Hello,

We run parcel-sorting tables in warehouses. We need a battery robot that takes one parcel from a loading point, drives across the table and tips it off its tray into a chute. Chutes are always on the robot's right. We would buy 3,000 a year.

Parcels weigh up to 5 kg and measure up to 300 x 400 mm, and a small padded envelope must slide off too. Careless loading can hit the tray with 500 N. The chute's edge is 30 mm from the robot's side and 80 mm high. Tipping and returning may take 3 s.

To pass in our lanes, the robot must stay within 410 mm wide and 550 mm long. The loading belt needs the level tray below 220 mm. One person lifts the robot off, so 11 kg at most.

Loaded, it should reach 2 m/s and accelerate at 1.5 m/s². On a radio stop or a loss of power it must halt from 2 m/s within 1.5 m. It should notice a fallen parcel ahead. The table is level, with steps of up to 1.5 mm between tiles. Under each tile are magnets and a 13.56 MHz tag (ISO 14443 A). Paper dust and lint are everywhere. People keep off the table while it runs.

The system is 24 V. Plan on a mean draw of 18 W and 3.8 hours between charges. A charge may take 8 minutes at our docks, which give 27 V and 30 A. A dock has two sprung contacts, 50 mm wide and 6 mm high, centred 72 mm (plus) and 56 mm (minus) above the table. They reach 20 mm out and press with 40 N together.

Staff must be able to switch a robot off where it stands, and swap worn wheels at a bench without realigning anything.

Our aim is a factory cost of €900, with tooling written off over three years.

Regards,
Sorting systems purchasing

## Design

## What the table asks of the robot

I take 10.5 kg for the robot, so 15.5 kg loaded. Drag is about 4.5 N, or 3% of the weight.

- **Driving:** 15.5 kg × 1.5 m/s² + 4.5 N = 28 N. On two 70 mm wheels that is 28 × 0.035 / 2 = 0.49 N m each.
- **Tipping:** 5 kg, plus about 1.1 kg of tray and arms, must turn over the robot's right side.
- **Loading:** 500 N must reach the chassis without overloading the tilt drive.
- **Energy:** 18 W × 3.8 h = 68 Wh.

## Where to put the hinge

The tray is 348 mm wide with curled rims. At 60° its right lip still falls at 19°, so light items slide off if their friction is below 0.34.

| Hinge | Result at 60° | Verdict |
|---|---|---|
| Under the tray's middle | The lip ends 174 × cos 60° + 32 × sin 60° = 115 mm from the middle, still over the body. | Can't reach the chute |
| At the deck's right edge (x 185, z 127) | The lip ends 30 mm outside the body. | Only just reaches the chute |
| Inside the body (x 154, z 77) | The lip ends 58 mm outside and about 103 mm up. | Chosen |

The inner hinge needs two gooseneck arms and two slots in the deck. Lint can fall through the slots, and the tilt frame's floor catches most of it.

## Lifting without a bigger motor

A motor on the hinge would need 6.1 kg × 9.81 × 0.154 m = 9.2 N m at level. A crank of 24 mm, a coupler of 89 and a rocker of 42 let a 5 N m gear motor do it.

Level, the crank is 17° from dead centre, so it starts with high leverage and lands the tray softly. The worst point is near 15°: 6.1 kg at about 134 mm is 8.0 N m, and the crank turns 1.9 times as fast as the tray. It needs 4.2 N m, against 5 rated and 9 peak. The coupler then pulls 8.0 / 0.042 = 190 N.

The controller stops at 60°. A pin in curved slots is the hard stop at 64°.

Level, the tray lies on four rubber posts. Three silicone buffers under its carrier stand over pillars that run down to the base plate. If one pillar took all 500 N, its tapped end of 30 mm² would see 17 MPa.

## Driving with the middle left free

The tag reader and the sensors for the tiles' magnets belong at the turning centre. A 42 mm gear motor, 131 mm long behind a 30 mm wheel, would reach to x 23 and cover the reader's board, which extends to x 42. So each wheel holds its own gearless motor: 24 V, 0.6 N m rated, 682 rpm. That gives 682 / 60 × π × 0.07 = 2.5 m/s.

Two 6001 bearings carry each wheel. The inner one locates it and the outer one floats by 0.5 mm. Against lint the bearings must be the sealed kind, 6001-2RS; the model names only a plain 6001 yet. A guard keeps what the tyre throws off the boards.

Two swivel castors on fixed supports at the tail and one at the nose complete the stance. If the nose castor's support were fixed too, a 1.5 mm step under it would lift the drive wheels by 1.5 × 205 / 375 = 0.8 mm. It therefore rides on a sprung arm with 3.6 mm of travel, preloaded to only 10 N so that the drive wheels keep their grip.

When a parcel leaves the lip, it tips the robot about the line from the right wheel to the tail castor. That is 49 N × 80 mm = 3.9 N m from the tray's middle, and under 8 from its rear end, against 103 N × 143 mm = 14.7 N m from the robot's own weight, taken at its middle. From the tray's front end it is under 9, about the line to the nose castor, against 103 N × 132 mm = 13.6 N m.

## Eight minutes at the dock

A run of 3.8 h draws 2.85 Ah. At 30 A that takes 5.7 minutes, at about eight times the cells' capacity per hour. Ordinary lithium-ion cells don't accept that for long, so the pack is lithium titanate.

It holds 3.6 Ah, or 86 Wh. Faded to 80%, it still has 69 Wh for 3.8 h, where a pack of 2.9 Ah would last 3.1 h. It is 85 mm high, and its strap ends 3 mm under the deck's ribs, so the lamps' lead goes round its left end.

The strips are 60 x 10 mm, at the dock's two heights, and lie 9.5 mm inside the tail. A diode module keeps them dead off the dock.

The contacts push back with 40 N, which asks 40 × 0.035 / 2 = 0.70 N m of each wheel motor for the whole charge, against 0.6 rated. A parking brake or a catch must hold the robot instead; which one has to be worked out, with the tyres' grip.

## Stopping, seeing and switching off

A relay feeds the motors. When it drops, its break contact lays 1 ohm across the motor supply, which brakes the wheels without power. Normal braking energy goes into a resistor.

Infrared emitters and receivers look out through the nose. The main switch is sunk into the deck at the tail, where a finger reaches it through about 36 mm under the level tray.

## Pieces and processes

Over three years, €10,000 of tooling costs about €1.10 a robot. That pays for moulds where one piece replaces many, but not for press tools for six different bent steel pieces, which are laser-cut.

| Pieces | Material | Process and what it asks |
|---|---|---|
| Shells, tray, wheel guards | ABS | Injection moulded; draft, ribs and bosses |
| Visor, lenses | PC | Injection moulded |
| Port housing | PA6-GF30 V0 | Injection moulded |
| Charging strips | Copper, nickel-plated | Stamped |
| Base plate, tray carrier | 5052, 3 mm | Laser-cut, critical holes reamed or drilled |
| Tilt frame, castor supports, port bracket, battery strap | DC01, 2 mm | Laser-cut, bent, zinc-plated |
| Tilt arms, coupler | 6061 plate | Laser-cut, bores reamed |
| Wheel hubs and caps | 6061 | Turned; bearing seats cut with the locating bore or spigot |
| Tread | TPU | Moulded onto the hub |
| Axles | C45 | Turned, seats ground |
| Wheel brackets; crank | 6063; 6061 | Sawn from extrusions, machined |
| Tie rod; pivot pins | 42CrMo4; stainless 303 | Turned, ground |
| Posts, light baffle | NBR | Pressed |

One arm and one guard serve both sides, and one pin serves three places. Motors, bearings, castors, plain bushes, battery, encoders and screws are bought.

## Leads that don't flex

Nothing electrical rides on the tray; a magnet in one arm tells a fixed sensor that it is level. Each wheel motor's 5 mm lead leaves through its axle's 6.5 mm bore. Clips hold two of the leads that pass the tilt drive.

## Building it and changing a wheel

The base plate takes pillars, castors, port, boards, tilt drive and battery. The lower shell goes on from below, and then the wheel units drop in. Hood, carrier and tray follow.

To change a wheel, the tray, carrier and hood come off. Four screws and the unit's plugs then free it; on the right, a clip on the motor's lead as well. Two dowels in its bracket set the new one, so nothing is aligned. Taking the hood off is the price of smooth flanks.

## Check against the brief

| Target | Verdict |
|---|---|
| 5 kg | Met: 4.2 N m of 5 at the crank, before friction, with the parcel in the middle. One at the flat's left edge, 100 mm out, adds 49 N × 0.1 m × cos 15° / 1.9 = 2.5, which makes 6.7 of the 9 N m peak |
| 300 x 400 mm parcel | Met in plan: the tray is 348 x 474. A stiff box of that size rides on the curled rims, about 26 mm up at the ends; whether it lies still and slides off is to be tested |
| Envelope slides off | To be tested: needs friction below tan 19° = 0.34 |
| 500 N on the tray | To be tested, also at the rear end, where the deck must not sag the 3 mm to the battery's strap. At the front end nearly all of it lands on one castor rated 20 kg, or 196 N, and at the rear end about 250 N or more on one of the same kind: stronger castors, or their maker's limit for such shocks, are needed first |
| Chute 30 mm away, 80 high | Met: lip 58 mm out, about 103 up |
| Tip and return in 3 s | To be tested; planned at 1 s a stroke |
| 410 x 550 mm | Met: 370 x 493 |
| Below 220 mm | Met: 199 |
| 11 kg | Estimated at 10.5 kg, which leaves 0.5 kg for the hold at the dock; to be weighed |
| 2 m/s | Met: 2.5 by motor speed |
| 1.5 m/s² | Met by torque: 0.49 N m of 0.6; grip to be tested |
| Halt within 1.5 m | To be tested; estimated 1.3 m from 2.5 m/s |
| Fallen parcel ahead | To be tested |
| 1.5 mm steps | To be tested; the nose castor gives 3.6 |
| Tile tags and magnets | To be tested; 34 mm of coil at 2.5 m/s leaves 14 ms to read a tag |
| Dust and lint | To be tested; the deck slots stay open |
| 24 V, 18 W mean | 24 V met; draw to be tested |
| 3.8 h | Met by energy: 86.4 Wh / 18 W = 4.8 h when new, and 69.1 Wh / 18 W = 3.8 h at 80%, when the pack must be changed. The run, and how soon the pack fades that far, are to be tested |
| 8-minute charge at the dock | Missed until a brake or a catch holds the robot against the contacts. The time is to be tested: 5.7 minutes at a full 30 A after a run of 3.8 h, 7.2 if all 3.6 Ah are emptied, plus the taper at the end |
| Switch in place | Met for reach; safe only where a guard switch on every way onto the table stops the robots, which is to be tested |
| Wheel swap without realigning | Met: dowels 38 mm apart, in holes of 4.03 and 4.1 mm, hold the unit within about 0.1° |
| €900 | Not costed; laser-cut steel, shared pieces and the small tilt motor serve it, but priced parts, tooling and assembly must show it before release |

These weak spots stay open:

- With a parcel well forward, hard braking can lift the tail castors, from an estimated 1.6 m/s². The relay's stop averages 2.5² / (2 × 1.3) = 2.4 m/s², so it can do this. Whether the robot then runs straight on its nose castor's buffer must be worked out; if not, that castor needs a stiffer spring or the stop a softer brake.
- Without power the robot creeps on a slope. The table is level; elsewhere only a parking brake, if that becomes the hold at the dock, would end it.
## A hand under a live tray

The tilt linkage has no guard or clutch, so it relies on people keeping off the table. But staff reach under the tray to switch a live robot off. A guard switch for every way onto the table therefore comes with its robots. Opening the way triggers the radio stop, so that the relay cuts the tilt motor first; how an open tray then sinks has to be tested. No robot may run on a table before these switches are fitted and tested.

The hold at the dock and the guard switches aren't in the model that follows, and they hold up its release.

design.py (build123d, millimetres) builds the pieces and their assembly, and ends with product, the parts list, where each made piece names the folder of its shop programs. Its other words: bodies: what moves as one, the first standing still; joins: how the copies of a body hold; joints: a tree, each at 0 in the pose drawn; stops: copies that meet at the end of a range; loops: pins that close a linkage; rolls: how it runs on the floor; springs: their two ends; cables: drawn only; order: each copy with the way it comes from, and how far; show: about six seconds of the product at work; along: threaded on before the wire is fixed; carries: the load of its use; yearly: how many are made in a year; spec: the ratings, loads, sizes and flows of such a product; drives: what moves each axis; tools: tool points with their payload. Part 1 of 3:

FILE: design.py
"""Tilt-tray sorting robot, 5 kg class: x to its right (the discharge side), y forward, z up."""

import functools
import math

from build123d import *


# ---- Body ----
BODY = (185, 246, 2000, 380, 70)  # half width, half length, radii of the sides, the ends and the corners
DECK_Z, FLOOR_Z, WAIST_Z = 127, 10, 80  # BODY holds at the waist
SHOULDER_R, SKIRT_R = 16, 8
TAIL_FROM, TAIL_R = -145, 750  # behind this y the deck rolls off toward the tail
WALL, DRAFT = 3, 1
LAP, LAP_WALL, LAP_PLAY, SEAM_GAP = 7, 1.5, 0.2, 0.3  # half lap between the shells
SIDE_SEAM = [(-130, 51), (-50, 60), (20, 73), (90, 62), (165, 50)]  # y, z
TAIL_SEAM = [(0, 84), (40, 80), (80, 68), (120, 57), (165, 51)]  # x, z
WELL_D, WELL_Z, WELL_WALL = 11, 110, 2.5
SIDE_WELL_X, SIDE_WELL_SPAN, END_WELL, END_WELL_TURN = 171, 122, (130, 209), 70
SLOT_X, SLOT_W = (-32, 164), 11
RIB_T, RIB_H = 1.6, 8
CROSS_RIBS_Y = (-100, -10)
DECK_BOSS = (8, 4)  # diameter and bore of the bosses that stand on pillars under the carrier's buffers
POST_X, POST_Y, POST_D, POST_H = 60, 191, 17, 17
POST_SPAN, POST_EAR_D, POST_FLANGE = 32, 11, 3
TAIL_POST_DROP, POST_PLAY = 1.5, 0.4  # the rear pair stands lower, on level seats in the roll
POST_CORE = (7, 11)  # diameter, depth
BOSS_D, PILOT_D, PILOT_DEPTH = 6.5, 2.3, 9  # for 2.9 tapping screws
LENS, LENS_PITCH, LENS_Y = (18, 20), 23.5, -205  # a lamp's lens on each side of the main switch
LENS_RIM, LENS_WALL, GLUE = 2, 1.5, 0.1
VISOR = [(138, 103), (128, 90), (56, 89), (40, 77)]  # x, z of its right half
VISOR_RIM, VISOR_WALL, VISOR_FROM, VISOR_DRAFT, VISOR_PLAY = 3, 2, 212, 0.6, 0.4
EMITTERS_X, EYES_X = (-69, -23, 23, 69), (-46, 0, 46)  # the obstacle sensor's
BAFFLE, BAFFLE_CELL, BAFFLE_WEB, BAFFLE_SQUEEZE = (165, 8.4), (8, 6.4), 1.5, 0.4
ARCH_R, ARCH_Z, ARCH_FLARE, ARCH_X = 36, 32.5, 6, 110

# ---- Charging port ----
PORT, PORT_Z, PORT_R = (80, 45), 67.5, 7
PORT_FLOOR_Y, PORT_WALL, PORT_PLAY = -235, 2.5, 0.2
STRIP, STRIP_T, STRIP_Z = (60, 10), 1.5, (72, 56)
PORT_RIB, PORT_RIB_H = (64, 2.5), 4  # between the strips
STRIP_LEG, STRIP_PLAY, LUG_D, WASHER = 15, 0.2, 9.5, (9, 4.3, 0.8)
LUG_Y = PORT_FLOOR_Y + PORT_WALL + LUG_D / 2  # a lug on one leg and a washer on the other lock each strip behind the wall
PORT_BOSS_X, PORT_BOSS_Z, PORT_BOSS_D, PORT_PILOT_D, PORT_SEAT_Y = 13, 64, 7.5, 2.8, -216
PORT_BRACKET_W, PORT_BRACKET_TOP, PORT_BRACKET_FOOT, PORT_BRACKET_SCREW = 40, 72, 24, (11, -201)
DIODE, DIODE_AT, DIODE_BASE, DIODE_SPAN, DIODE_POLES, DIODE_TAP = (38, 25.4, 12), (145, -105), 2, 30.1, (15, 12.7), 8  # SOT-227

# ---- Tray, lying level ----
TRAY = (174, 237, 2000, 420, 65)  # as BODY
TRAY_Z, TRAY_WALL = 136, 3.5
SIDE_RISE, SIDE_FROM = 32, 100  # the sides curl up by so much, from this x
END_RISE, END_FROM, HUMP_FALL, HUMP_W = 62, 120, 0.34, 74  # the ends likewise; their hump falls away sideways
TRAY_SEAT_Z, TRAY_SEAT_D, PAD_D, PAD_WALL = 132, 18, 16, 2
TRAY_SCREW_X, SINK_D = (-6, 104), 9
SLEEVE_D, SLEEVE_FLANGE, SLEEVE_PLAY = 9, (13, 1.5), 0.4  # the tray's screws clamp these sleeves, not the plastic
CARRIER_X, CARRIER_Y, CARRIER_T, CARRIER_RIM = (-70, 115), (-56, 141), 3, 26  # it reaches under the load's middle
CARRIER_SCREW_X, CARRIER_DOWEL_X, CARRIER_DOWEL_HOLE, BAR_HOLE_DEPTH = (10, 64), 37, 4.2, 14  # its own screws and a dowel in each arm
TRAY_RESTS = [(-46, -46), (104, -46), (-46, 50)]  # seats that only bear on the carrier
PEG_D, PEG_HOLE_D, PEG_L = 5.5, 6, 2.5  # pegs under the first two seats locate the tray; as far as they the dowels reach into the carrier
BUFFER_D, BUFFERS_AT = 16, [(-60, -10), (-16, 102), (80, -46)]  # under the carrier, round the load's middle, each over a pillar

# ---- Tilt drive ----
TILT, TILT_MOST, TILT_STOP = 44, 60, 64
HINGE = (154, 77)  # x, z
ARM_Y, ARM_SPAN, ARM_T = 102, 60, 8
ARM_TOP = TRAY_SEAT_Z - CARRIER_T
ARM_BAR = [(112, 121), (112, ARM_TOP), (-24, ARM_TOP), (-24, 123), (56, 118)]  # x, z, lying level
ARM_NECK = [(80, 117), (80, 86), (100, 56)]  # outer edge of the gooseneck
ARM_THROAT = [(97, 87), (97, 121)]  # its inner edge
ARM_HOLES, ARM_HOLE_D = [(88.5, 100), (88.5, 119)], 6
ARM_EYE_R, ROCKER, ROCKER_ANGLE = 10, 42, 262
ARM_HEEL = [((-5, -10), 11), ((10, -8), 9)]  # its corners about the tie rod, and their radii
STOP_R, STOP_ANGLE, STOP_SLOT = 26, 195, 10
MAGNET_AT, MAGNET = (104, 72), (6, 3)
MOTOR_AT, THROW, COUPLER = (42, 70), 24, 89  # the crank can run on 1.3 mm past level, so the tray always lands
COUPLER_Y, COUPLER_T, COUPLER_W, COUPLER_EYES_R = 111, 6, 9, (8.5, 10)
CRANK_Y, CRANK_HUB_R, CRANK_EYE_R, CRANK_WAIST, FORK_W, FORK_FLOOR = (70, 134), 10, 8, 11, 8, 5.5
CRANK_SET_Y, DOWEL_SET_Y, FORK_LEAD_IN = (74.5, 81.5), 124, 1  # set screws on the shaft's flat, and on the journal and the crank pin
PIN_D, PIN_PLAY, PIN_L, GROOVE_D, GROOVE_W, GROOVE_SPAN = 8, 0.03, 81, 6, 0.75, 75.4  # grooves for DIN 6799 6
TIE_D, TIE_PLAY, TIE_SEAT, TIE_CHAMFER = 12, 0.05, 3, 0.3  # the rod seats so deep in each arm, and its screw's head as deep in the other face
TIE_SCREW, TIE_TAP, TIE_DRILL = (6, 16), 16, (5, 19)
BUSH_BORE, BUSH_D, BUSH_L, BUSH_FLANGE_D, BUSH_FLANGE = 8.05, 10, 7.5, 15, 1  # 8 x 10 x 7.5 as pressed in
TIE_BUSH = (12.05, 14, 7, 20)  # 12 x 14 x 7 likewise
JOURNAL_L, CRANK_PIN_L, DRIFT_D, LEAD_IN = 60, 35, 5, 0.35  # a drift pushes the crank pin out
BUSH_PLATE, BUSH_PLATE_SPAN, BUSH_FLOAT, HEAVY_WASHER = (48, 18, 6), 30, 1, (12, 4.3, 1.6)  # the crank's bush finds the shaft's line before it is clamped
SHEET, BEND_R, FORK_INSIDE = 2, 2, 71  # all bent steel; width inside the frame and the castor bracket
FRAME_X, FRAME_TOP, FRAME_SCREW_X, FRAME_SCREW_SPAN = (12, 165), 87.5, (23, 138), 38
FRAME_WINDOW, FRAME_WINDOW_AT = (52, 22), (92, 46)
GEAR_D, GEAR_L, CAN_L, CAP_L, PILOT, MOTOR_PCD, MOTOR_TAP = 42, 50, 67, 14, (25, 2.5), 32, 8
SHAFT_D, SHAFT_L, SHAFT_FLAT, SHAFT_FLAT_L = 8, 22, 3, 16
SHIM_T, PILOT_HOLE_D, MOTOR_HOLE_D = 1, 25.2, 4.2  # the shim keeps the gearbox's pilot 0.5 under the cheek's inner face
SENSOR, SENSOR_SPAN, SENSOR_WINDOW_D, SENSOR_TAP = (25, 11, 3), 17, 7.5, 2

# ---- Hub motors: depths run inward from the hub's face ----
AXLE_Y, TYRE_D, HUB_FACE_X = 20, 70, 184
HUB_D, HUB_L, DISH, HUB_EYE_D = 60, 58, (50, 44, 4), 20  # dish: mouth, floor, depth
TYRE_FROM, TYRE_W, TYRE_R, TYRE_CROWN = 4, 30, 2, 0.5
TYRE_KEYS, TYRE_KEY_W, TYRE_KEY_D = (10, 25), 3, 58  # grooves in the hub that the tread fills
BEARING, PRESS = (12, 28, 8), 0.02  # 6001; the interference of the pins in aluminium
SEAT_D, JOURNAL_D = BEARING[1] - 0.015, BEARING[0] - 0.01  # N7 for the turning rings, g6 for the standing ones
OUTER_BEARING, INNER_BEARING, BEARING_FLOAT = 6.5, 56, 0.5  # the inner one locates the wheel, the outer one floats
ROTOR_D, ROTOR_BORE, ROTOR_FROM, ROTOR_L, ROTOR_STEP_D, BOND = 48, 42, 18, 30, 44, 0.04
STATOR_D, STATOR_BORE, STACK_FROM, STACK_L, WINDING_L, TEETH, POLES = 41, 14, 20, 26, 4, 12, 14
CAP_T, CAP_PCD, CAP_BOSS_D, CAP_EYE_D, CAP_TAP = 3, 54, 38, 21, 9
RING, RING_FROM = (41, 32, 4), 66  # encoder ring
AXLE_FROM, AXLE_TO, COLLAR_D, AXLE_BORE, AXLE_BORE_FROM = 5.5, 105, 16, 6.5, 48.5
LEAD_HOLE, LEAD_HOLE_D, FLAT_FROM, FLAT_R, AXLE_PLAY = 52, 6, 73, 5.2, 0.02
BRACKET_FROM, BRACKET_L = 71, 32
BRACKET = [(32, 0), (32, 6), (13, 6), (13, 20), (6, 27), (6, 34)]  # half of its section
BRACKET_SCREWS, BRACKET_DOWEL_SPAN, BRACKET_TAP_SPAN, DOWEL = (16, 50), 38, 14, (4, 8)
DOWEL_HOLES = (4.03, 4.1)  # in the base plate: the first locates, the second only aims
READER, READER_NOSE, READER_TAP = (34, 14, 5), 5.5, 7
GUARD_X, GUARD_R, GUARD_NOTCH_R, GUARD_WALL, GUARD_TONGUE_W, GUARD_RISE = (126, 179.5), 38, 32, 2, 16, 6.5
GUARD_HOLE_D = 3.2  # ISO 273 fine: the two screws also keep the guard square to the wheel
HUB_LEAD_D, SHEATH_FROM, GROMMET_BORE, GROMMET_FLANGE = 5, 60, 4.9, (7.4, 0.8)  # 3 x 0.5 mm2 and 5 signal cores
HUB_CORES = [(1.4, -1.4, 0.7), (1.4, 0, 1.4), (1.4, 1.4, 0.7), (2.2, 0, -0.9)]  # the phases and the Hall bundle: diameter, place in the lead

# ---- Chassis ----
PLATE_Z, PLATE_T, PLATE_INSET = 19, 3, 5
PLATE_TOP = PLATE_Z + PLATE_T
WHEEL_CUTS = [(76, 112), (40, 108)]  # length and inner x of the cut-outs for a wheel and for its encoder ring
LIGHTENING = [((50, 40), (120, -52)), ((110, 30), (-80, -53)), ((80, 44), (-90, 103)), ((70, 26), (82, 102))]  # size, middle
FLOOR_SCREWS = [(s * x, y) for s in (-1, 1) for x, y in ((146, -170), (66, 50), (122, 170))]
FLOOR_BOSS_D, FLOOR_SINK_D = 14, 9
PILLAR_AF, PILLAR_STUD, PILLAR_TAP = 7, 8, 10
PILLAR_L = WELL_Z - WALL - PLATE_TOP
CASTOR_D, CASTOR_W, CASTOR_H, CASTOR_TRAIL, CASTOR_PLATE, CASTOR_SPAN = 32, 13, 44, 13, 42, 32
CASTOR_X, CASTOR_Y, CASTOR_HOLE_D = 75, (-185, 190), 68  # the rear pair's x; rear and front y; the rear wheels swivel clear of the battery
BRIDGE_INSIDE, BRIDGE_W, BRIDGE_FOOT_X, BRIDGE_FOOT_R, BRIDGE_SCREWS = 70, 46, 54, 10, (94, 28)  # the feet's round corners clear the tail's pillars
SWING, SWING_X, SWING_TOP, SWING_PLAY = (-56, 55), (-68, 60), 64, 0.5  # the castor arm's hinge x, z; its ends
SWING_BRACKET_L, SWING_SCREW_SPAN = 30, 36
SPRING_X, SPRING_D, SPRING_WIRE, SPRING_FREE, SPRING_COILS, SPRING_HOLE_D = 47, 18, 1.2, 42, 8, 11  # preloaded to 10 N at the castor, so that the drive wheels keep their grip
STOP_FLANGE, STOP_BODY, STOP_NOSE = (20, 2), (14, 20), (8, 7)  # diameter, length
CASTOR_BUFFER = (13.5, 7.5, 5)  # rubber tube that grips the upper stop's nose; the castor gives 3.6 before the arm meets it
SPRING_L = 2 * STOP_NOSE[1] + STOP_BODY[1] - SHEET
STOPS_TOP = PLATE_TOP + 2 * (STOP_FLANGE[1] + STOP_BODY[1] + STOP_NOSE[1])
BATTERY, BATTERY_Y, BATTERY_PAD, PAD_R = (190, 68, 85), -121, (40, 36, 3), 3  # its strap ends 3 under the deck's ribs
PAD_SPAN, PAD_GAP = 130, 2  # the strap squeezes the foam by a third
PACK_PLUG, PACK_PLUG_Z, PACK_OUT_Y, PACK_DATA_X, XT60_PITCH, XT30_PITCH = 8, 82, -95, -30, 7.2, 5  # the pack's sockets
STRAP_W, STRAP_FOOT, STRAP_SCREW_X, STRAP_TAB, STRAP_PLAY = 40, 116, 109, (40, 15), 0.5
DUMP_AT, DUMP, DUMP_BODY_W, DUMP_FOOT, DUMP_SPANS, DUMP_TAGS = (-142, -122), (28, 27.3, 14.8), 14, 2.5, (19.8, 18.3), 51  # 25 W aluminium-housed resistor
CLIPS, HUB_CLIP = [(84, 148, 90), (0, 148, -90)], (62, -18, 0)  # x and y of the lead in each P-clip, and the way to its screw
LEAD_D, CLIP_T, CLIP_W, CLIP_REACH = 3, 1.2, 10, {3: 8.5, 5: 10.5}
CLEAR = {2: 2.4, 3: 3.4, 4: 4.5, 5: 5.5, 6: 6.6}  # clearance holes
CLINCH = {3: (4.2, 6.3, 1.5), 4: (5.4, 7.9, 2), 5: (6.4, 8.7, 2)}  # shank, body and height of the self-clinching nuts
STANDOFF_D, STANDOFF_L, SET_SCREW_L = 4.2, 10, 8
CASTOR_T, CASTOR_RACE = 1.5, (26, 5)
SWITCH_RIM, SWITCH_SINK, SWITCH_PLAY = (21, 15, 2), 3, 0.2  # its rim is sunk into the deck
SWITCH_CUT, SWITCH_PANEL, SWITCH_DEPTH, SWITCH_TABS, SWITCH_TAB_L, SWITCH_TILT = (19.2, 13), 2.2, 12.5, (0, -7), 7.5, 10
LUG_T, LUG_NECK, LUG_L, LUG_RISE = 1, 8.3, 21.8, 2.8
MOTOR_PLUG, HALL_LEAD_R, HALL_TERMINAL = 6, 12, (3, 6, 4.5)

# ---- Boards: size, middle, spans of the screws, and the sockets about the middle ----
BOARD_T = 1.6
BOARD_Z = PLATE_Z + STANDOFF_L
POWER_BOARD, POWER_AT, POWER_HOLES, POWER_PROP = (184, 60), (-73, -53), (174, 50), (1, -25)
MAIN_BOARD, MAIN_AT, MAIN_HOLES = (120, 74), (-90, 103), (110, 64)
FLOOR_BOARD, FLOOR_HOLES, FLOOR_WINDOW, FLOOR_BOARD_Z = (84, 68), (74, 58), (94, 76), 21
COIL, COIL_FOIL, COIL_PADS_Y, COIL_PADS_PITCH = (40, 34, 2), 0.3, -25, 2.54
NOSE_BOARD, NOSE_Y, NOSE_Z, NOSE_SPAN = (186, 24), 224, 96, 172  # it stands upright behind the visor
LAMP_BOARD, LAMP_Z, LAMP_SPAN, LAMP_WINDOW_D = (98, 35), 111.5, 86, 25  # the main switch passes through it
POWER_SOCKETS = {"switch": (-74, -22, 11), "battery": (-40, -22, 11), "dump": (-29.5, -23.5, 10), "lamp": (-11, -24, 6), "pack": (13, -24, 6)}  # x, y, height
POWER_SOCKETS |= {"link": (-17, 22, 7), "left": (13.5, 22, 10), "right": (42.5, 22, 10), "tilt": (73, 22, 10)}
MAIN_SOCKETS = {"link": (-9, -29, 7), "left": (22, -31, 6), "right": (38, -31, 6), "floor": (53, -12, 6), "level": (53, 16, 6), "nose": (25, 31, 6)}
FLOOR_SOCKET, NOSE_SOCKET, LAMP_SOCKET = (-37, 0, 6), (58, 7.5, 6), (-28, 10, 6)

UP, DOWN = (Align.CENTER, Align.CENTER, Align.MIN), (Align.CENTER, Align.CENTER, Align.MAX)
AXLE_Z = TYRE_D / 2
POSTS = [(x, y, z) for y, z in ((-POST_Y, DECK_Z - TAIL_POST_DROP), (POST_Y, DECK_Z)) for x in (-POST_X, POST_X)]
POST_SCREWS = [(x, y + s * POST_SPAN / 2, z) for x, y, z in POSTS for s in (-1, 1)]
LENSES = [(s * LENS_PITCH, LENS_Y) for s in (-1, 1)]
LENS_SLOPE = math.asin((TAIL_FROM - LENS_Y) / TAIL_R)
SWITCH_Z = DECK_Z - TAIL_R * (1 - math.cos(LENS_SLOPE)) - SWITCH_SINK
WELLS = [(s * SIDE_WELL_X, AXLE_Y + e * SIDE_WELL_SPAN / 2, 90 - 90 * s) for s in (-1, 1) for e in (-1, 1)]  # x, y, the way out
WELLS += [(s * END_WELL[0], e * END_WELL[1], e * (90 - s * (90 - END_WELL_TURN))) for s in (-1, 1) for e in (-1, 1)]
ARMS_Y = (ARM_Y - ARM_SPAN / 2, ARM_Y + ARM_SPAN / 2)
TRAY_SCREWS, CARRIER_SCREWS, CARRIER_DOWELS = ([(x, y) for y in ARMS_Y for x in xs] for xs in (TRAY_SCREW_X, CARRIER_SCREW_X, [CARRIER_DOWEL_X]))
SLEEVE_L, BUFFER_T, TIE_L = TRAY_Z - TRAY_SEAT_Z, ARM_TOP - DECK_Z, ARM_SPAN - ARM_T + 2 * TIE_SEAT
BRACKET_X = HUB_FACE_X - BRACKET_FROM - BRACKET_L / 2


def grid(spans, middle=(0, 0)):
    """The four corners of a rectangle."""
    return [(middle[0] + i * spans[0] / 2, middle[1] + j * spans[1] / 2) for j in (-1, 1) for i in (-1, 1)]


def polar(r, angle, middle=(0, 0)):
    return middle[0] + r * math.cos(math.radians(angle)), middle[1] + r * math.sin(math.radians(angle))


def bearing_of(a, b):
    return math.degrees(math.atan2(b[1] - a[1], b[0] - a[0]))


def angle_in(a, b, opposite):
    """A triangle's angle between its sides a and b."""
    return math.degrees(math.acos((a**2 + b**2 - opposite**2) / (2 * a * b)))


def linkage(tilt):
    """The angles of the crank and of the coupler at a tilt of the tray."""
    tie = polar(ROCKER, ROCKER_ANGLE - tilt, HINGE)
    crank = bearing_of(MOTOR_AT, tie) + angle_in(THROW, math.dist(MOTOR_AT, tie), COUPLER)
    return crank, bearing_of(polar(THROW, crank, MOTOR_AT), tie)


TIE_AT, STOP_AT = polar(ROCKER, ROCKER_ANGLE, HINGE), polar(STOP_R, STOP_ANGLE, HINGE)
MOTOR_SCREWS = [polar(MOTOR_PCD / 2, 45 + 90 * k, MOTOR_AT) for k in range(4)]
SENSOR_SCREWS = [(MAGNET_AT[0] + s * SENSOR_SPAN / 2, MAGNET_AT[1]) for s in (-1, 1)]
FRAME_SCREWS = [(x, ARM_Y + s * FRAME_SCREW_SPAN / 2) for x in FRAME_SCREW_X for s in (-1, 1)]
WHEEL_SCREWS = [p for s in (-1, 1) for p in grid(BRACKET_SCREWS, (s * BRACKET_X, AXLE_Y))]
WHEEL_DOWELS = [(s * BRACKET_X, AXLE_Y + e * BRACKET_DOWEL_SPAN / 2) for s in (-1, 1) for e in (-1, 1)]
DOWEL_SEATS = {d: WHEEL_DOWELS[k::2] for k, d in enumerate(DOWEL_HOLES)}
CASTORS_AT = [(-CASTOR_X, CASTOR_Y[0]), (CASTOR_X, CASTOR_Y[0]), (0, CASTOR_Y[1])]
BRIDGE_FEET = [p for at in CASTORS_AT[:2] for p in grid(BRIDGE_SCREWS, at)]
PORT_FEET = [(s * PORT_BRACKET_SCREW[0], PORT_BRACKET_SCREW[1]) for s in (-1, 1)]
DIODE_SCREWS = [(DIODE_AT[0] + s * DIODE_SPAN / 2, DIODE_AT[1]) for s in (-1, 1)]
BUSH_SCREWS = [(MOTOR_AT[0] + s * BUSH_PLATE_SPAN / 2, MOTOR_AT[1]) for s in (-1, 1)]
SWING_SCREWS = [(SWING[0], CASTOR_Y[1] + s * SWING_SCREW_SPAN / 2) for s in (-1, 1)]
STRAP_SCREWS = [(s * STRAP_SCREW_X, BATTERY_Y) for s in (-1, 1)]
NOSE_SCREWS = [(s * NOSE_SPAN / 2, NOSE_Z) for s in (-1, 1)]  # x, z
LAMP_SCREWS = [(s * LAMP_SPAN / 2, LENS_Y) for s in (-1, 1)]
DUMP_FEET = [(s * DUMP_SPANS[0] / 2, s * DUMP_SPANS[1] / 2) for s in (-1, 1)]
DUMP_SCREWS = [(DUMP_AT[0] + x, DUMP_AT[1] + y) for x, y in DUMP_FEET]
PILLARS = [w[:2] for w in WELLS] + BUFFERS_AT
POWER_SCREWS = grid(POWER_HOLES) + [POWER_PROP]
STANDOFFS = [(POWER_AT[0] + x, POWER_AT[1] + y) for x, y in POWER_SCREWS] + grid(MAIN_HOLES, MAIN_AT)
CLIP_SCREWS = [polar(CLIP_REACH[d], turn, (x, y)) for d, clips in ((LEAD_D, CLIPS), (HUB_LEAD_D, [HUB_CLIP])) for x, y, turn in clips]
M4_NUTS = PILLARS + BRIDGE_FEET + PORT_FEET + DIODE_SCREWS + STRAP_SCREWS + CLIP_SCREWS + [(SPRING_X, CASTOR_Y[1])]  # under the base plate
M5_NUTS = WHEEL_SCREWS + FRAME_SCREWS + SWING_SCREWS


# ---- Shapes that several pieces share ----


def lean(height):
    return height * math.tan(math.radians(DRAFT))


def facing_down(z, x=0, y=0):
    return Location((x, y, z), (180, 0, 0))


def facing_back(y, x=0, z=0):
    """Its x is x, its y is up, and its z points to the tail."""
    return Location((x, y, z), (90, 0, 0))


def facing_front(y, x=0, z=0, turn=0):
    """Its z points to the nose, and its x lies at that angle above x."""
    return Location((x, y, z), (-90, 0, -turn))


def lens_place(x, depth):
    """Square to the deck where it rolls off, that far under its skin."""
    return Location((x, TAIL_FROM, DECK_Z - TAIL_R), (math.degrees(LENS_SLOPE), 0, 0)) * Location((0, 0, TAIL_R - depth))


def drafted(sketch, height, angle=DRAFT):
    """A prism on z = 0 that narrows upward."""
    with BuildPart() as prism:
        extrude(sketch, amount=height, taper=angle)
    return prism.part


def peg(d, height, angle=0.5):
    """A boss or core pin on z = 0, d across at its root."""
    with BuildPart() as cone:
        Cone(d / 2, d / 2 - height * math.tan(math.radians(angle)), height, align=UP)
    return cone.part


def rounded(size, radius, grow=0):
    with BuildSketch() as sketch:
        RectangleRounded(size[0] + 2 * grow, size[1] + 2 * grow, radius + grow)
    return sketch.sketch


def outline(plan, inset=0):
    """A rectangle with bowed sides and ends and round corners."""
    w, l, side_r, end_r, corner_r = plan
    side, end = (w - side_r, 0), (0, l - end_r)
    corner = polar(side_r - corner_r, bearing_of(side, end) + angle_in(side_r - corner_r, math.dist(side, end), end_r - corner_r), side)
    a, b = bearing_of(side, corner), bearing_of(end, corner)
    with BuildSketch() as sketch:
        with BuildLine():
            for turn, s in ((0, 1), (180, -1)):
                CenterArc((s * side[0], 0), side_r - inset, turn - a, 2 * a)
                CenterArc((s * corner[0], s * corner[1]), corner_r - inset, turn + a, b - a)
                CenterArc((0, s * end[1]), end_r - inset, turn + b, 180 - 2 * b)
                CenterArc((-s * corner[0], s * corner[1]), corner_r - inset, turn + 180 - b, b - a)
        make_face()
    return sketch.sketch


@functools.cache
def hood(inset=0):
    """The upper body, that far inside its skin."""
    foot, top, far = SIDE_SEAM[0][1] - LAP, DECK_Z - inset, 1.5 * BODY[1]
    with BuildPart() as body:
        with Locations((0, 0, foot)):
            add(drafted(outline(BODY, inset - lean(WAIST_Z - foot)), DECK_Z + 1 - foot))
        with BuildSketch(Plane.YZ):
            with BuildLine():
                roll = CenterArc((TAIL_FROM, DECK_Z - TAIL_R), TAIL_R - inset, 90, 10)
                Polyline(roll @ 1, ((roll @ 1).X, 0), (far, 0), (far, top), roll @ 0)
            make_face()
        extrude(amount=far, both=True, mode=Mode.INTERSECT)
        fillet([e for e in body.edges() if e.center().Z > WELL_Z and e.geom_type != GeomType.LINE], SHOULDER_R - inset)
    return body.part


@functools.cache
def tub(inset=0):
    """The lower body, that far inside its skin."""
    with BuildPart() as body:
        with Locations(facing_down(WELL_Z)):
            add(drafted(outline(BODY, inset - lean(WELL_Z - WAIST_Z)), WELL_Z - FLOOR_Z - inset))
        fillet(body.edges().group_by(Axis.Z)[0], SKIRT_R - inset)
    return body.part


@functools.cache
def under_seam(lift=0):
    """All that lies below the wavy seam."""
    far, foot = 1.5 * BODY[1], -DECK_Z
    side = [(y, z + lift) for y, z in SIDE_SEAM]
    tail = [(-x, z + lift) for x, z in TAIL_SEAM[:0:-1]] + [(x, z + lift) for x, z in TAIL_SEAM]
    with BuildPart() as block:
        with BuildSketch(Plane.YZ):
            with BuildLine():
                Spline(side, tangents=((1, 0), (1, 0)))
                Polyline(side[-1], (far, side[-1][1]), (far, foot), (side[0][0], foot), side[0])
            make_face()
        extrude(amount=far, both=True)
        with BuildSketch(Plane.XZ.offset(-side[0][0])):
            with BuildLine():
                Spline(tail, tangents=((1, 0), (1, 0)))
                Polyline(tail[-1], (far, tail[-1][1]), (far, foot), (-far, foot), (-far, tail[0][1]), tail[0])
            make_face()
        extrude(amount=far + side[0][0], dir=(0, -1, 0))
    return block.part


def port_notch(way):
    """The port's notch in a shell: open downward (-1) or upward (1), with draft."""
    half, end = PORT[0] / 2 + PORT_PLAY, PORT_Z - way * (PORT[1] / 2 + PORT_PLAY)
    mouth = (half + 0.6 * lean(2 * PORT[1]), end + 2 * way * PORT[1])
    with BuildPart() as notch:
        with BuildSketch(Plane.XZ.offset(-PORT_FLOOR_Y)) as sketch:
            Polygon(*[(half, end), mouth, (-mouth[0], mouth[1]), (-half, end)][::way], align=None)
            fillet(sketch.vertices().group_by(Axis.Y)[0 if way > 0 else -1], PORT_R)
        extrude(amount=PORT[1], dir=(0, -1, 0))
    return notch.part


def visor_prism(grow=0, draft=0):
    """The visor's outline, run out through the nose."""
    with BuildPart() as prism:
        with BuildSketch(Plane((0, VISOR_FROM, 0), (-1, 0, 0), (0, 1, 0))) as sketch:
            Polygon(*VISOR[::-1], *[(-x, z) for x, z in VISOR], align=None)
            fillet(sketch.vertices(), VISOR_RIM + 0.5)
            if grow:
                offset(amount=grow)
        extrude(amount=2 * (BODY[1] - VISOR_FROM), taper=draft)
    return prism.part


def well_places(z):
    return [Location((x, y, z), (180, 0, -turn)) for x, y, turn in WELLS]


def well(grow=0):
    """A screw well, open outward; it hangs from the deck."""
    with BuildSketch() as sketch:
        with Locations((WELL_D, 0)):
            SlotCenterToCenter(2 * WELL_D, WELL_D + 1 + 2 * grow)
    return drafted(sketch.sketch, DECK_Z + 1 - WELL_Z + grow * WALL / WELL_WALL, 1.5 * DRAFT)


def arch_prism():
    """The wheel arch, run out through the right side."""
    foot = polar(ARCH_R, ARCH_FLARE, (AXLE_Y, ARCH_Z))
    toe = foot[0] + foot[1] * math.tan(math.radians(ARCH_FLARE))
    with BuildPart() as prism:
        with BuildSketch(Plane.YZ.offset(ARCH_X)):
            with BuildLine():
                CenterArc((AXLE_Y, ARCH_Z), ARCH_R, ARCH_FLARE, 180 - 2 * ARCH_FLARE)
                Polyline((2 * AXLE_Y - foot[0], foot[1]), (2 * AXLE_Y - toe, 0), (toe, 0), foot)
            make_face()
        extrude(amount=BODY[0] / 2, dir=(1, 0, 0))
    return prism.part


def bent(points, t, radius):
    """The section of a bent sheet about its middle line."""
    with BuildSketch() as section:
        with BuildLine():
            FilletPolyline(*points, radius=radius + t / 2)
        trace(line_width=t)
    return section.sketch


def turned(points):
    """A solid about z from its half section (diameter, z)."""
    with BuildPart() as solid:
        with BuildSketch(Plane.XZ):
            Polygon(*[(d / 2, z) for d, z in points], align=None)
        revolve(axis=Axis.Z)
    return solid.part


def lead_in(d):
    """The countersink of a bore that runs down from z = 0."""
    return turned([(0, -d / 2 - LEAD_IN), (d + 2 * LEAD_IN, 0), (0, 0)])


def sunk_hole(depth):
    """The hole for an ISO 10642 M4 screw, down from z = 0."""
    return turned([(0, -depth), (CLEAR[4], -depth), (CLEAR[4], (CLEAR[4] - SINK_D) / 2), (SINK_D, 0), (0, 0)])


def post_sole(grow=0):
    """The outline of a rest post's flange."""
    ears, r, ear = [(0, s * POST_SPAN / 2) for s in (-1, 1)], POST_D / 2 + 0.5 + grow, POST_EAR_D / 2 + grow
    flank = math.degrees(math.asin(2 * (r - ear) / POST_SPAN))
    with BuildSketch() as sole:
        Circle(r)
        with Locations(*ears):
            Circle(ear)
        with PolarLocations(0, 2):
            Polygon(polar(r, flank), polar(ear, flank, ears[1]), polar(ear, 180 - flank, ears[1]), polar(r, 180 - flank), align=None)
    return sole.sketch


# ---- Shells and what sits in them ----


def rebate():
    """The room for the lower shell's lip."""
    with BuildPart() as room:
        add(hood(LAP_WALL))
        add(under_seam(LAP + 2 * SEAM_GAP), mode=Mode.INTERSECT)
    return room.part


def switch_pocket(grow=0):
    """The room for the main switch's rim."""
    depth = DECK_Z - SWITCH_Z + grow
    with BuildPart() as pocket:
        with Locations(facing_down(DECK_Z, 0, LENS_Y)):
            add(drafted(rounded(SWITCH_RIM[1::-1], 1, SWITCH_PLAY + lean(depth) + grow), depth))
    return pocket.part


def make_upper_shell():
    under = DECK_Z - WALL
    ribs = [((2 * BODY[0], RIB_T), (0, y)) for y in (-POST_Y, *CROSS_RIBS_Y, POST_Y)]
    ribs += [((RIB_T, 2 * POST_Y), (-POST_X, 0)), ((RIB_T, POST_Y + CROSS_RIBS_Y[1]), (POST_X, (CROSS_RIBS_Y[1] - POST_Y) / 2))]
    ribs += [((BODY[0] + POST_X, RIB_T), ((BODY[0] - POST_X) / 2, ARM_Y))]
    with BuildPart() as inside:  # ribs, bosses and the cups of the wells
        for size, middle in ribs:
            with Locations(facing_down(under + 1, *middle)):
                add(drafted(rounded(size, 0.3), RIB_H + 1, 0.5))
        with Locations(*[facing_down(z + 1 - WALL, x, y) for x, y, z in POST_SCREWS]):
            add(peg(BOSS_D, PILOT_DEPTH + 1))
        with Locations(*[facing_down(under + 1, *p) for p in LAMP_SCREWS]):
            add(peg(BOSS_D, under + 1 - LAMP_Z - BOARD_T))
        with Locations(*[facing_down(under + 1, *p) for p in BUFFERS_AT]):
            add(peg(DECK_BOSS[0], under + 1 - PLATE_TOP - PILLAR_L))
        with Locations(*[(*p, PLATE_TOP + PILLAR_L) for p in BUFFERS_AT]):
            add(peg(DECK_BOSS[1], under - PLATE_TOP - PILLAR_L), mode=Mode.SUBTRACT)
        with Locations(facing_down(under, 0, LENS_Y)):  # the main switch's panel, out to the rib
            add(drafted(rounded((SWITCH_RIM[1] + 2 * WELL_WALL, -2 * (LENS_Y + POST_Y)), 1), under - SWITCH_Z + SWITCH_PANEL))
        with Locations(*well_places(DECK_Z + 1)):
            add(well(WELL_WALL))
    with BuildPart() as room:
        add(hood(WALL))
        add(inside.part, mode=Mode.SUBTRACT)
    with BuildPart() as shell:
        add(hood())
        with BuildSketch(Plane.XY.offset(POSTS[0][2])) as seats:  # level, for the rear posts
            with Locations(*[p[:2] for p in POSTS[:2]]):
                add(post_sole(POST_PLAY))
        extrude(amount=-WALL)
        extrude(seats.sketch, amount=WALL, mode=Mode.SUBTRACT)
        add(room.part, mode=Mode.SUBTRACT)
        add(rebate(), mode=Mode.SUBTRACT)
        add(under_seam(SEAM_GAP), mode=Mode.SUBTRACT)
        add(port_notch(-1), mode=Mode.SUBTRACT)
        add(visor_prism(VISOR_PLAY), mode=Mode.SUBTRACT)
        with Locations(*well_places(DECK_Z + 1)):
            add(well(), mode=Mode.SUBTRACT)
        with Locations(*[(x, y, WELL_Z) for x, y, _ in WELLS]):
            Cylinder(CLEAR[4] / 2, WALL, align=DOWN, mode=Mode.SUBTRACT)
        with BuildSketch(Plane.XY.offset(DECK_Z)):
            with Locations(*[(sum(SLOT_X) / 2, y) for y in ARMS_Y]):
                RectangleRounded(SLOT_X[1] - SLOT_X[0], SLOT_W, 2)
        extrude(amount=-WALL - 1, mode=Mode.SUBTRACT)
        with BuildSketch(Plane.XY.offset(DECK_Z)):
            with Locations(*[(x, lens_place(x, WALL / 2).position.Y) for x, _ in LENSES]):
                RectangleRounded(LENS[0] + 2 * GLUE, LENS[1] + 2 * GLUE + WALL * math.sin(LENS_SLOPE), 1 + GLUE)
            with Locations((0, LENS_Y)):  # cut-out of a 21 x 15 rocker switch
                Rectangle(*SWITCH_CUT, rotation=90)
        extrude(amount=LAMP_Z - DECK_Z, mode=Mode.SUBTRACT)
        add(switch_pocket(), mode=Mode.SUBTRACT)
        with Locations(*[facing_down(z, x, y) for x, y, z in POST_SCREWS]):
            add(peg(PILOT_D, PILOT_DEPTH), mode=Mode.SUBTRACT)
        with Locations(*[(*p, LAMP_Z + BOARD_T) for p in LAMP_SCREWS]):
            add(peg(PILOT_D, PILOT_DEPTH), mode=Mode.SUBTRACT)
    return shell.part


def floor_sinks():
    """Pockets in the underside for the six screws."""
    with BuildPart() as sinks:
        with Locations(*[(*p, FLOOR_Z - 1) for p in FLOOR_SCREWS]):
            add(peg(FLOOR_SINK_D, PLATE_Z - WALL - FLOOR_Z + 1, DRAFT))
    return sinks.part


def make_lower_shell():
    inner = FLOOR_Z + WALL
    with BuildPart() as lip:
        add(hood(LAP_WALL + LAP_PLAY))
        add(under_seam(LAP), mode=Mode.INTERSECT)
    with BuildPart() as shell:
        add(tub())
        add(under_seam(), mode=Mode.INTERSECT)
        add(lip.part)
        add(tub(WALL), mode=Mode.SUBTRACT)
        with Locations(*[(*p, inner) for p in FLOOR_SCREWS]):
            add(peg(FLOOR_BOSS_D, PLATE_Z - inner, DRAFT))
        with Locations(*[(*p, inner) for p in grid(FLOOR_HOLES, (0, AXLE_Y))]):
            add(peg(BOSS_D, FLOOR_BOARD_Z - inner))
        add(floor_sinks(), mode=Mode.SUBTRACT)
        with Locations(*[facing_down(FLOOR_BOARD_Z, *p) for p in grid(FLOOR_HOLES, (0, AXLE_Y))]):
            add(peg(PILOT_D, PILOT_DEPTH), mode=Mode.SUBTRACT)
        with BuildSketch(Plane.XY.offset(FLOOR_Z)):
            with Locations(*FLOOR_SCREWS):
                Circle(CLEAR[4] / 2)
            with Locations(*CASTORS_AT):
                Circle(CASTOR_HOLE_D / 2)
        extrude(amount=PLATE_Z - FLOOR_Z, mode=Mode.SUBTRACT)
        add(port_notch(1), mode=Mode.SUBTRACT)
        add(arch_prism(), mode=Mode.SUBTRACT)
        mirror(arch_prism(), Plane.YZ, mode=Mode.SUBTRACT)
    return shell.part


def nose(inset):
    """The round of the nose, that far inside its skin."""
    with BuildPart() as cone:
        with Locations(Location((0, BODY[1] - BODY[3], PORT_Z), -90)):
            add(peg(2 * (BODY[3] - inset + lean(WAIST_Z - PORT_Z)), WELL_Z - PORT_Z, DRAFT))
    return cone.part


def make_visor():
    with BuildPart() as rim:
        add(visor_prism(VISOR_RIM, VISOR_DRAFT))
        add(hood(WALL + GLUE), mode=Mode.INTERSECT)
    with BuildPart() as hollow:
        add(visor_prism(-VISOR_WALL, VISOR_DRAFT))
        add(nose(VISOR_WALL), mode=Mode.INTERSECT)
    with BuildPart() as bosses:  # for the nose board
        with Locations(*[facing_back(NOSE_Y + PILOT_DEPTH + WALL, *p) for p in NOSE_SCREWS]):
            add(peg(BOSS_D, PILOT_DEPTH + WALL))
        add(nose(VISOR_WALL / 2), mode=Mode.INTERSECT)
        with Locations(*[facing_front(NOSE_Y, *p) for p in NOSE_SCREWS]):
            add(peg(PILOT_D, PILOT_DEPTH), mode=Mode.SUBTRACT)
    with BuildPart() as visor:
        add(visor_prism(0, VISOR_DRAFT))
        add(hood(), mode=Mode.INTERSECT)
        add(rim.part)
        add(hollow.part, mode=Mode.SUBTRACT)
        add(nose(WALL + VISOR_WALL), mode=Mode.SUBTRACT)
        add(bosses.part)
    return visor.part


def from_nose_board(sketch):
    """A drafted prism from the nose board's face a little into the visor's."""
    with BuildPart() as prism:
        with Locations(facing_front(NOSE_Y, 0, NOSE_Z)):
            add(drafted(sketch, BODY[1] - NOSE_Y, VISOR_DRAFT))
        add(nose(VISOR_WALL - BAFFLE_SQUEEZE), mode=Mode.INTERSECT)
    return prism.part


def make_light_baffle():
    """A tube for each emitter and each eye, and a blind one between them."""
    xs, (width, height) = sorted(EMITTERS_X + EYES_X), BAFFLE_CELL
    cells = [(x, width) for x in xs] + [((a + b) / 2, b - a - width - 2 * BAFFLE_WEB) for a, b in zip(xs, xs[1:])]
    end = (xs[-1] + width / 2 + BAFFLE_WEB, BAFFLE[0] / 2 - BAFFLE_WEB)
    cells += [(s * sum(end) / 2, end[1] - end[0]) for s in (-1, 1)]
    with BuildPart() as baffle:
        add(from_nose_board(rounded(BAFFLE, 1.5)))
        for x, w in cells:
            with Locations(facing_front(NOSE_Y, x, NOSE_Z)):
                add(drafted(rounded((w, height), 0.8), BODY[1] - NOSE_Y, VISOR_DRAFT), mode=Mode.SUBTRACT)
    return baffle.part


def make_deck_lens():
    with BuildPart() as lens:
        extrude(rounded(LENS, 1, LENS_RIM), amount=-LENS_WALL)
        extrude(rounded(LENS, 1), amount=WALL)
        with Locations((0, 0, -LENS_WALL)):
            add(drafted(rounded([s - 2 * LENS_WALL for s in LENS], 0.8), WALL), mode=Mode.SUBTRACT)
    return lens.part


def make_rest_post():
    with BuildPart() as post:
        add(peg(POST_D, POST_H, DRAFT))
        fillet(post.edges().group_by(Axis.Z)[-1], 1)
        with BuildSketch():
            add(post_sole())
            with GridLocations(0, POST_SPAN, 1, 2):
                Circle(CLEAR[3] / 2, mode=Mode.SUBTRACT)
        extrude(amount=POST_FLANGE)
        add(peg(*POST_CORE, DRAFT), mode=Mode.SUBTRACT)
    return post.part


def port_recess(grow=0):
    """The room in front of the strips."""
    with BuildPart() as recess:
        with Locations(Location((0, -BODY[1] - 1, PORT_Z), (-90, 0, 0))):
            add(drafted(rounded(PORT, PORT_R, grow - PORT_WALL), BODY[1] + 1 + PORT_FLOOR_Y + grow))
    return recess.part


def make_port_housing():
    back = PORT_FLOOR_Y + PORT_WALL
    bosses = [(s * PORT_BOSS_X, PORT_BOSS_Z) for s in (-1, 1)]
    with BuildPart() as housing:
        add(port_recess(PORT_WALL))
        with Locations((0, BODY[3] - BODY[1], PORT_Z)):  # the mouth follows the tail
            Cylinder(BODY[3], 2 * PORT[1], mode=Mode.INTERSECT)
        add(port_recess(), mode=Mode.SUBTRACT)
        with Locations(facing_back(PORT_FLOOR_Y, 0, sum(STRIP_Z) / 2)):
            add(drafted(rounded(PORT_RIB, 0.8), PORT_RIB_H))
        with Locations(*[Location((x, back, z), (-90, 0, 0)) for x, z in bosses]):
            add(peg(PORT_BOSS_D, PORT_SEAT_Y - back))
        with Locations(*[facing_back(PORT_SEAT_Y, x, z) for x, z in bosses]):
            add(peg(PORT_PILOT_D, PORT_SEAT_Y - back), mode=Mode.SUBTRACT)
        with Locations(*[(s * (STRIP[0] - STRIP_T) / 2, back, z) for s in (-1, 1) for z in STRIP_Z]):  # slots for the strips' legs
            Box(STRIP_T + STRIP_PLAY, 3 * PORT_WALL, STRIP[1] + STRIP_PLAY, mode=Mode.SUBTRACT)
        with Locations(*[(s * (STRIP[0] / 2 - STRIP_T), PORT_FLOOR_Y, z) for s in (-1, 1) for z in STRIP_Z]):  # room for their bends
            Box(2 * STRIP_T, 2 * STRIP_T, STRIP[1] + STRIP_PLAY, mode=Mode.SUBTRACT)
    return housing.part


def make_charging_strip():
    """Its back lies on z = 0, and its legs point up."""
    x = (STRIP[0] - STRIP_T) / 2
    with BuildPart() as strip:
        extrude(Plane.XZ * bent([(-x, STRIP_LEG), (-x, -STRIP_T / 2), (x, -STRIP_T / 2), (x, STRIP_LEG)], STRIP_T, STRIP_T), amount=STRIP[1] / 2, both=True)
        with Locations(Location((0, 0, LUG_Y - PORT_FLOOR_Y), (0, 90, 0))):
            Cylinder(CLEAR[4] / 2, 2 * STRIP[0], mode=Mode.SUBTRACT)
    return strip.part


# ---- Tray and tilt drive ----


def dish(x, y):
    """The height of the tray's top."""
    side = SIDE_RISE * (max(abs(x) - SIDE_FROM, 0) / (TRAY[0] - SIDE_FROM)) ** 2
    end = END_RISE * (max(abs(y) - END_FROM, 0) / (TRAY[1] - END_FROM)) ** 2.3
    return TRAY_Z + math.hypot(side, end * (1 - HUMP_FALL * (1 - math.exp(-((x / HUMP_W) ** 2)))))


@functools.cache
def under_dish(depth=0):
    """All that lies more than depth below the tray's top, lofted from end to end."""
    xs, ys = ([k * (half + 12) / 10 for k in range(-10, 11)] for half in TRAY[:2])
    slope = lambda x, y: math.hypot(1, dish(x + 0.5, y) - dish(x - 0.5, y), dish(x, y + 0.5) - dish(x, y - 0.5))
    with BuildPart() as block:
        for y in ys:
            top = [(x, dish(x, y) - depth * slope(x, y)) for x in xs]
            with BuildSketch(Plane.XZ.offset(-y)):
                with BuildLine():
                    add(Edge.make_spline(top, parameters=xs))
                    Polyline(top[-1], (xs[-1], WELL_Z - depth), (xs[0], WELL_Z - depth), top[0])
                make_face()
        loft()
    return block.part


def make_tray():
    with BuildPart() as feet:
        with Locations(*[(*p, TRAY_SEAT_Z) for p in TRAY_SCREWS + TRAY_RESTS]):  # seats
            Cylinder(TRAY_SEAT_D / 2, TRAY_WALL / 2, align=UP)
        with Locations(*[facing_down(TRAY_SEAT_Z, *p) for p in TRAY_RESTS[:2]]):
            add(peg(PEG_D, PEG_L, DRAFT))
        with Locations(*[facing_down(z + 2 * POST_H, x, y) for x, y, z in POSTS]):  # rings that rest on the posts
            add(peg(PAD_D, POST_H, DRAFT))
        with Locations(*[(x, y, z + POST_H) for x, y, z in POSTS]):
            add(peg(PAD_D - 2 * PAD_WALL, POST_H, DRAFT), mode=Mode.SUBTRACT)
    with BuildPart() as air:
        add(under_dish(TRAY_WALL))
        add(feet.part, mode=Mode.SUBTRACT)
    with BuildPart() as tray:
        with Locations(facing_down(TRAY_Z + 2 * END_RISE)):
            add(drafted(outline(TRAY, -lean(2 * END_RISE - SIDE_RISE)), TRAY_Z + 2 * END_RISE - DECK_Z))
        add(under_dish(), mode=Mode.INTERSECT)
        add(air.part, mode=Mode.SUBTRACT)
        with Locations(*[(*p, TRAY_Z - SLEEVE_FLANGE[1]) for p in TRAY_SCREWS]):  # for the sleeves
            Cylinder((SLEEVE_FLANGE[0] + SLEEVE_PLAY) / 2, TRAY_WALL, align=UP, mode=Mode.SUBTRACT)
            Cylinder((SLEEVE_D + SLEEVE_PLAY) / 2, TRAY_WALL, align=DOWN, mode=Mode.SUBTRACT)
    return tray.part


def make_tray_sleeve():
    """It stands on the carrier, and its flange holds the tray down."""
    with BuildPart() as sleeve:
        Cylinder(SLEEVE_D / 2, SLEEVE_L, align=UP)
        with Locations((0, 0, SLEEVE_L)):
            Cylinder(SLEEVE_FLANGE[0] / 2, SLEEVE_FLANGE[1], align=DOWN)
            add(sunk_hole(SLEEVE_L), mode=Mode.SUBTRACT)
    return sleeve.part

def make_tray_carrier():
    """Lying level; its front left corner is cut back to the arms' tips."""
    (left, right), (rear, front), tip = CARRIER_X, CARRIER_Y, ARM_BAR[2][0]
    with BuildPart() as carrier:
        with BuildSketch() as sketch:
            Polygon((left, rear), (right, rear), (right, front), (tip, front), (left, ARMS_Y[0]), align=None)
            fillet(sketch.vertices(), 8)
            with Locations((sum(TRAY_SCREW_X) / 2, ARM_Y)):
                RectangleRounded(TRAY_SCREW_X[1] - TRAY_SCREW_X[0] - CARRIER_RIM, ARM_SPAN - CARRIER_RIM, 10, mode=Mode.SUBTRACT)
            with Locations((sum(CARRIER_X) / 2 + CARRIER_RIM / 2, 0)):
                RectangleRounded(right - left - 3 * CARRIER_RIM, -2 * (rear + CARRIER_RIM), 15, mode=Mode.SUBTRACT)
            for points, d in ((TRAY_SCREWS, CLEAR[4]), (CARRIER_DOWELS, CARRIER_DOWEL_HOLE), (TRAY_RESTS[:2], PEG_HOLE_D)):
                with Locations(*points):
                    Circle(d / 2, mode=Mode.SUBTRACT)
        extrude(amount=CARRIER_T)
        with Locations(*[(*p, CARRIER_T) for p in CARRIER_SCREWS]):
            add(sunk_hole(CARRIER_T), mode=Mode.SUBTRACT)
    return carrier.part


def make_carrier_buffer():
    with BuildPart() as buffer:
        Cylinder(BUFFER_D / 2, BUFFER_T, align=UP)
    return buffer.part


def arm_outline():
    """The gooseneck as it is cut from plate, with the stop pin's slot."""
    tail = HINGE[0] + ARM_EYE_R
    corners = [*zip(ARM_BAR, (3, 1, 1, 3, 60)), *zip(ARM_NECK, (14, 40, 60)), *[((TIE_AT[0] + x, TIE_AT[1] + z), r) for (x, z), r in ARM_HEEL]]
    corners += [((tail, HINGE[1] - 8), 20), ((tail, HINGE[1] + ARM_EYE_R), ARM_EYE_R), *zip(ARM_THROAT, (16, 10))]
    slack = math.degrees((STOP_SLOT - PIN_D) / 2 / STOP_R)
    with BuildSketch() as sketch:
        Polygon(*[p for p, _ in corners], align=None)
        for p, r in corners:
            fillet(sketch.vertices().sort_by_distance((*p, 0))[0], r)
        with BuildLine(mode=Mode.PRIVATE) as way:
            CenterArc(HINGE, STOP_R, STOP_ANGLE - 2, TILT_STOP + 2 - slack)
        SlotArc(way.wire(), STOP_SLOT, mode=Mode.SUBTRACT)
    return sketch.sketch


def make_tilt_arm():
    """Lying level: its x is x, its y is up."""
    with BuildPart() as arm:
        extrude(arm_outline(), amount=ARM_T / 2, both=True)
        for points, d in (([HINGE], BUSH_D), ([TIE_AT], CLEAR[TIE_SCREW[0]]), ([MAGNET_AT], MAGNET[0] + GLUE), (ARM_HOLES, ARM_HOLE_D)):
            with Locations(*points):
                Cylinder(d / 2, ARM_T, mode=Mode.SUBTRACT)
        with Locations((*HINGE, ARM_T / 2), facing_down(-ARM_T / 2, *HINGE)):
            add(lead_in(BUSH_D), mode=Mode.SUBTRACT)
        with Locations((*TIE_AT, ARM_T / 2), facing_down(-ARM_T / 2, *TIE_AT)):  # a seat in each face, so that one piece serves both sides
            add(turned([(0, -TIE_SEAT), (TIE_D, -TIE_SEAT), (TIE_D, -LEAD_IN), (TIE_D + 2 * LEAD_IN, 0), (0, 0)]), mode=Mode.SUBTRACT)
        for xs, d in ((TRAY_SCREW_X + CARRIER_SCREW_X, 4), ([CARRIER_DOWEL_X], DOWEL[0] - PRESS)):  # M4, and the dowel's bore, through the bar
            with Locations(*[Location((x, ARM_TOP, 0), (90, 0, 0)) for x in xs]):
                Cylinder(d / 2, BAR_HOLE_DEPTH, align=UP, mode=Mode.SUBTRACT)
    return arm.part


def link_outline(span, r0, r1, waist, radius):
    """Two eyes and the waist between them."""
    with BuildSketch() as sketch:
        Circle(r0)
        with Locations((span, 0)):
            Circle(r1)
        Rectangle(span, waist, align=(Align.MIN, Align.CENTER))
        fillet([v for v in sketch.vertices() if abs(v.Y) > 1], radius)
    return sketch.sketch


def crank_section():
    return link_outline(THROW, CRANK_HUB_R, CRANK_EYE_R, CRANK_WAIST, 4)


CRANK_L, CRANK_BORE = CRANK_Y[1] - CRANK_Y[0], PIN_D + PIN_PLAY
CRANK_TAPS = [(0, SHAFT_FLAT, CRANK_Y[1] - y) for y in CRANK_SET_Y] + [(x, PIN_D / 2, CRANK_Y[1] - DOWEL_SET_Y) for x in (0, THROW)]  # where the set screws bear


def make_crank():
    """Along z from its far end to the motor's; the throw lies along x. The journal and the crank pin slide in, each to a shoulder."""
    crest, fork, mouth = THROW + CRANK_EYE_R, CRANK_Y[1] - COUPLER_Y, FORK_W / 2 + FORK_LEAD_IN
    with BuildPart() as crank:
        extrude(crank_section(), amount=CRANK_L)
        Cylinder(CRANK_BORE / 2, CRANK_L, align=UP, mode=Mode.SUBTRACT)
        with Locations((0, SHAFT_FLAT + PIN_PLAY, CRANK_L)):  # the flat for the gear motor's 8 shaft
            Box(CRANK_BORE, 2, SHAFT_FLAT_L, align=(Align.CENTER, Align.MIN, Align.MAX))
        with Locations((THROW, 0)):
            Cylinder(CRANK_BORE / 2, CRANK_PIN_L, align=UP, mode=Mode.SUBTRACT)
            Cylinder(DRIFT_D / 2, CRANK_L, align=UP, mode=Mode.SUBTRACT)
        with Locations(facing_down(0), facing_down(0, THROW), (0, 0, CRANK_L)):
            add(lead_in(CRANK_BORE), mode=Mode.SUBTRACT)
        with Locations((FORK_FLOOR, 0, fork)):
            Box(2 * THROW, 2 * THROW, FORK_W, align=(Align.MIN, Align.CENTER, Align.CENTER), mode=Mode.SUBTRACT)
        with BuildSketch(Plane.XZ):
            Polygon((crest - mouth, fork), (crest + 1, fork - mouth - 1), (crest + 1, fork + mouth + 1), align=None)
        extrude(amount=THROW, both=True, mode=Mode.SUBTRACT)
        with Locations(*[facing_front(0, x, z) for x, _, z in CRANK_TAPS]):  # M5
            Cylinder(2.5, 2 * CRANK_HUB_R, align=UP, mode=Mode.SUBTRACT)
    return crank.part


def make_bush_plate():
    with BuildPart() as plate:
        with BuildSketch():
            RectangleRounded(*BUSH_PLATE[:2], 4)
            Circle(BUSH_D / 2, mode=Mode.SUBTRACT)
            with GridLocations(BUSH_PLATE_SPAN, 0, 2, 1):
                Circle(2 + BUSH_FLOAT, mode=Mode.SUBTRACT)
        extrude(amount=BUSH_PLATE[2])
        with Locations((0, 0, BUSH_PLATE[2])):
            add(lead_in(BUSH_D), mode=Mode.SUBTRACT)
    return plate.part


def make_motor_shim():
    with BuildPart() as shim:
        with BuildSketch():  # flange of a 42 mm planetary gear motor
            Circle(GEAR_D / 2)
            Circle(PILOT_HOLE_D / 2, mode=Mode.SUBTRACT)
            with PolarLocations(MOTOR_PCD / 2, 4, 45):
                Circle(MOTOR_HOLE_D / 2, mode=Mode.SUBTRACT)
        extrude(amount=SHIM_T)
    return shim.part


COUPLER_BORES = [(0, BUSH_D), (COUPLER, TIE_BUSH[1])]


def make_coupler():
    with BuildPart() as coupler:
        extrude(link_outline(COUPLER, *COUPLER_EYES_R, COUPLER_W, 4), amount=COUPLER_T)
        for x, d in COUPLER_BORES:
            with Locations(facing_down(0, x)):
                Cylinder(d / 2, COUPLER_T, align=DOWN, mode=Mode.SUBTRACT)
                add(lead_in(d), mode=Mode.SUBTRACT)
    return coupler.part


def make_tie_rod():
    """A screw draws each of its end faces onto the floor of an arm's seat."""
    (d, _), (core, depth) = TIE_SCREW, TIE_DRILL
    with BuildPart() as rod:
        Cylinder((TIE_D - TIE_PLAY) / 2, TIE_L)
        chamfer(rod.edges().filter_by(GeomType.CIRCLE), TIE_CHAMFER)
        with Locations((0, 0, TIE_L / 2), facing_down(-TIE_L / 2)):  # M6
            add(turned([(0, -depth - 0.18 * core), (core, -depth), (core, -TIE_TAP), (d, -TIE_TAP), (d, 0), (0, 0)]), mode=Mode.SUBTRACT)
    return rod.part


def make_pivot_pin():
    with BuildPart() as pin:
        Cylinder((PIN_D - PIN_PLAY) / 2, PIN_L)
        chamfer(pin.edges().filter_by(GeomType.CIRCLE), 0.5)
        with BuildSketch(*[Plane.XY.offset(s * (GROOVE_SPAN + GROOVE_W) / 2) for s in (-1, 1)]):
            Circle(PIN_D)
            Circle(GROOVE_D / 2, mode=Mode.SUBTRACT)
        extrude(amount=GROOVE_W / 2, both=True, mode=Mode.SUBTRACT)
    return pin.part


def channel(inside, floor, top, x0, x1):
    """A steel U along x about y = 0, its top corners rounded."""
    y = (inside + SHEET) / 2
    with BuildPart() as u:
        extrude(Plane.YZ.offset(x0) * bent([(-y, top), (-y, floor + SHEET / 2), (y, floor + SHEET / 2), (y, top)], SHEET, BEND_R), amount=x1 - x0, dir=(1, 0, 0))
        fillet(u.edges().filter_by(Axis.Y).group_by(Axis.Z)[-1], 6)
    return u.part
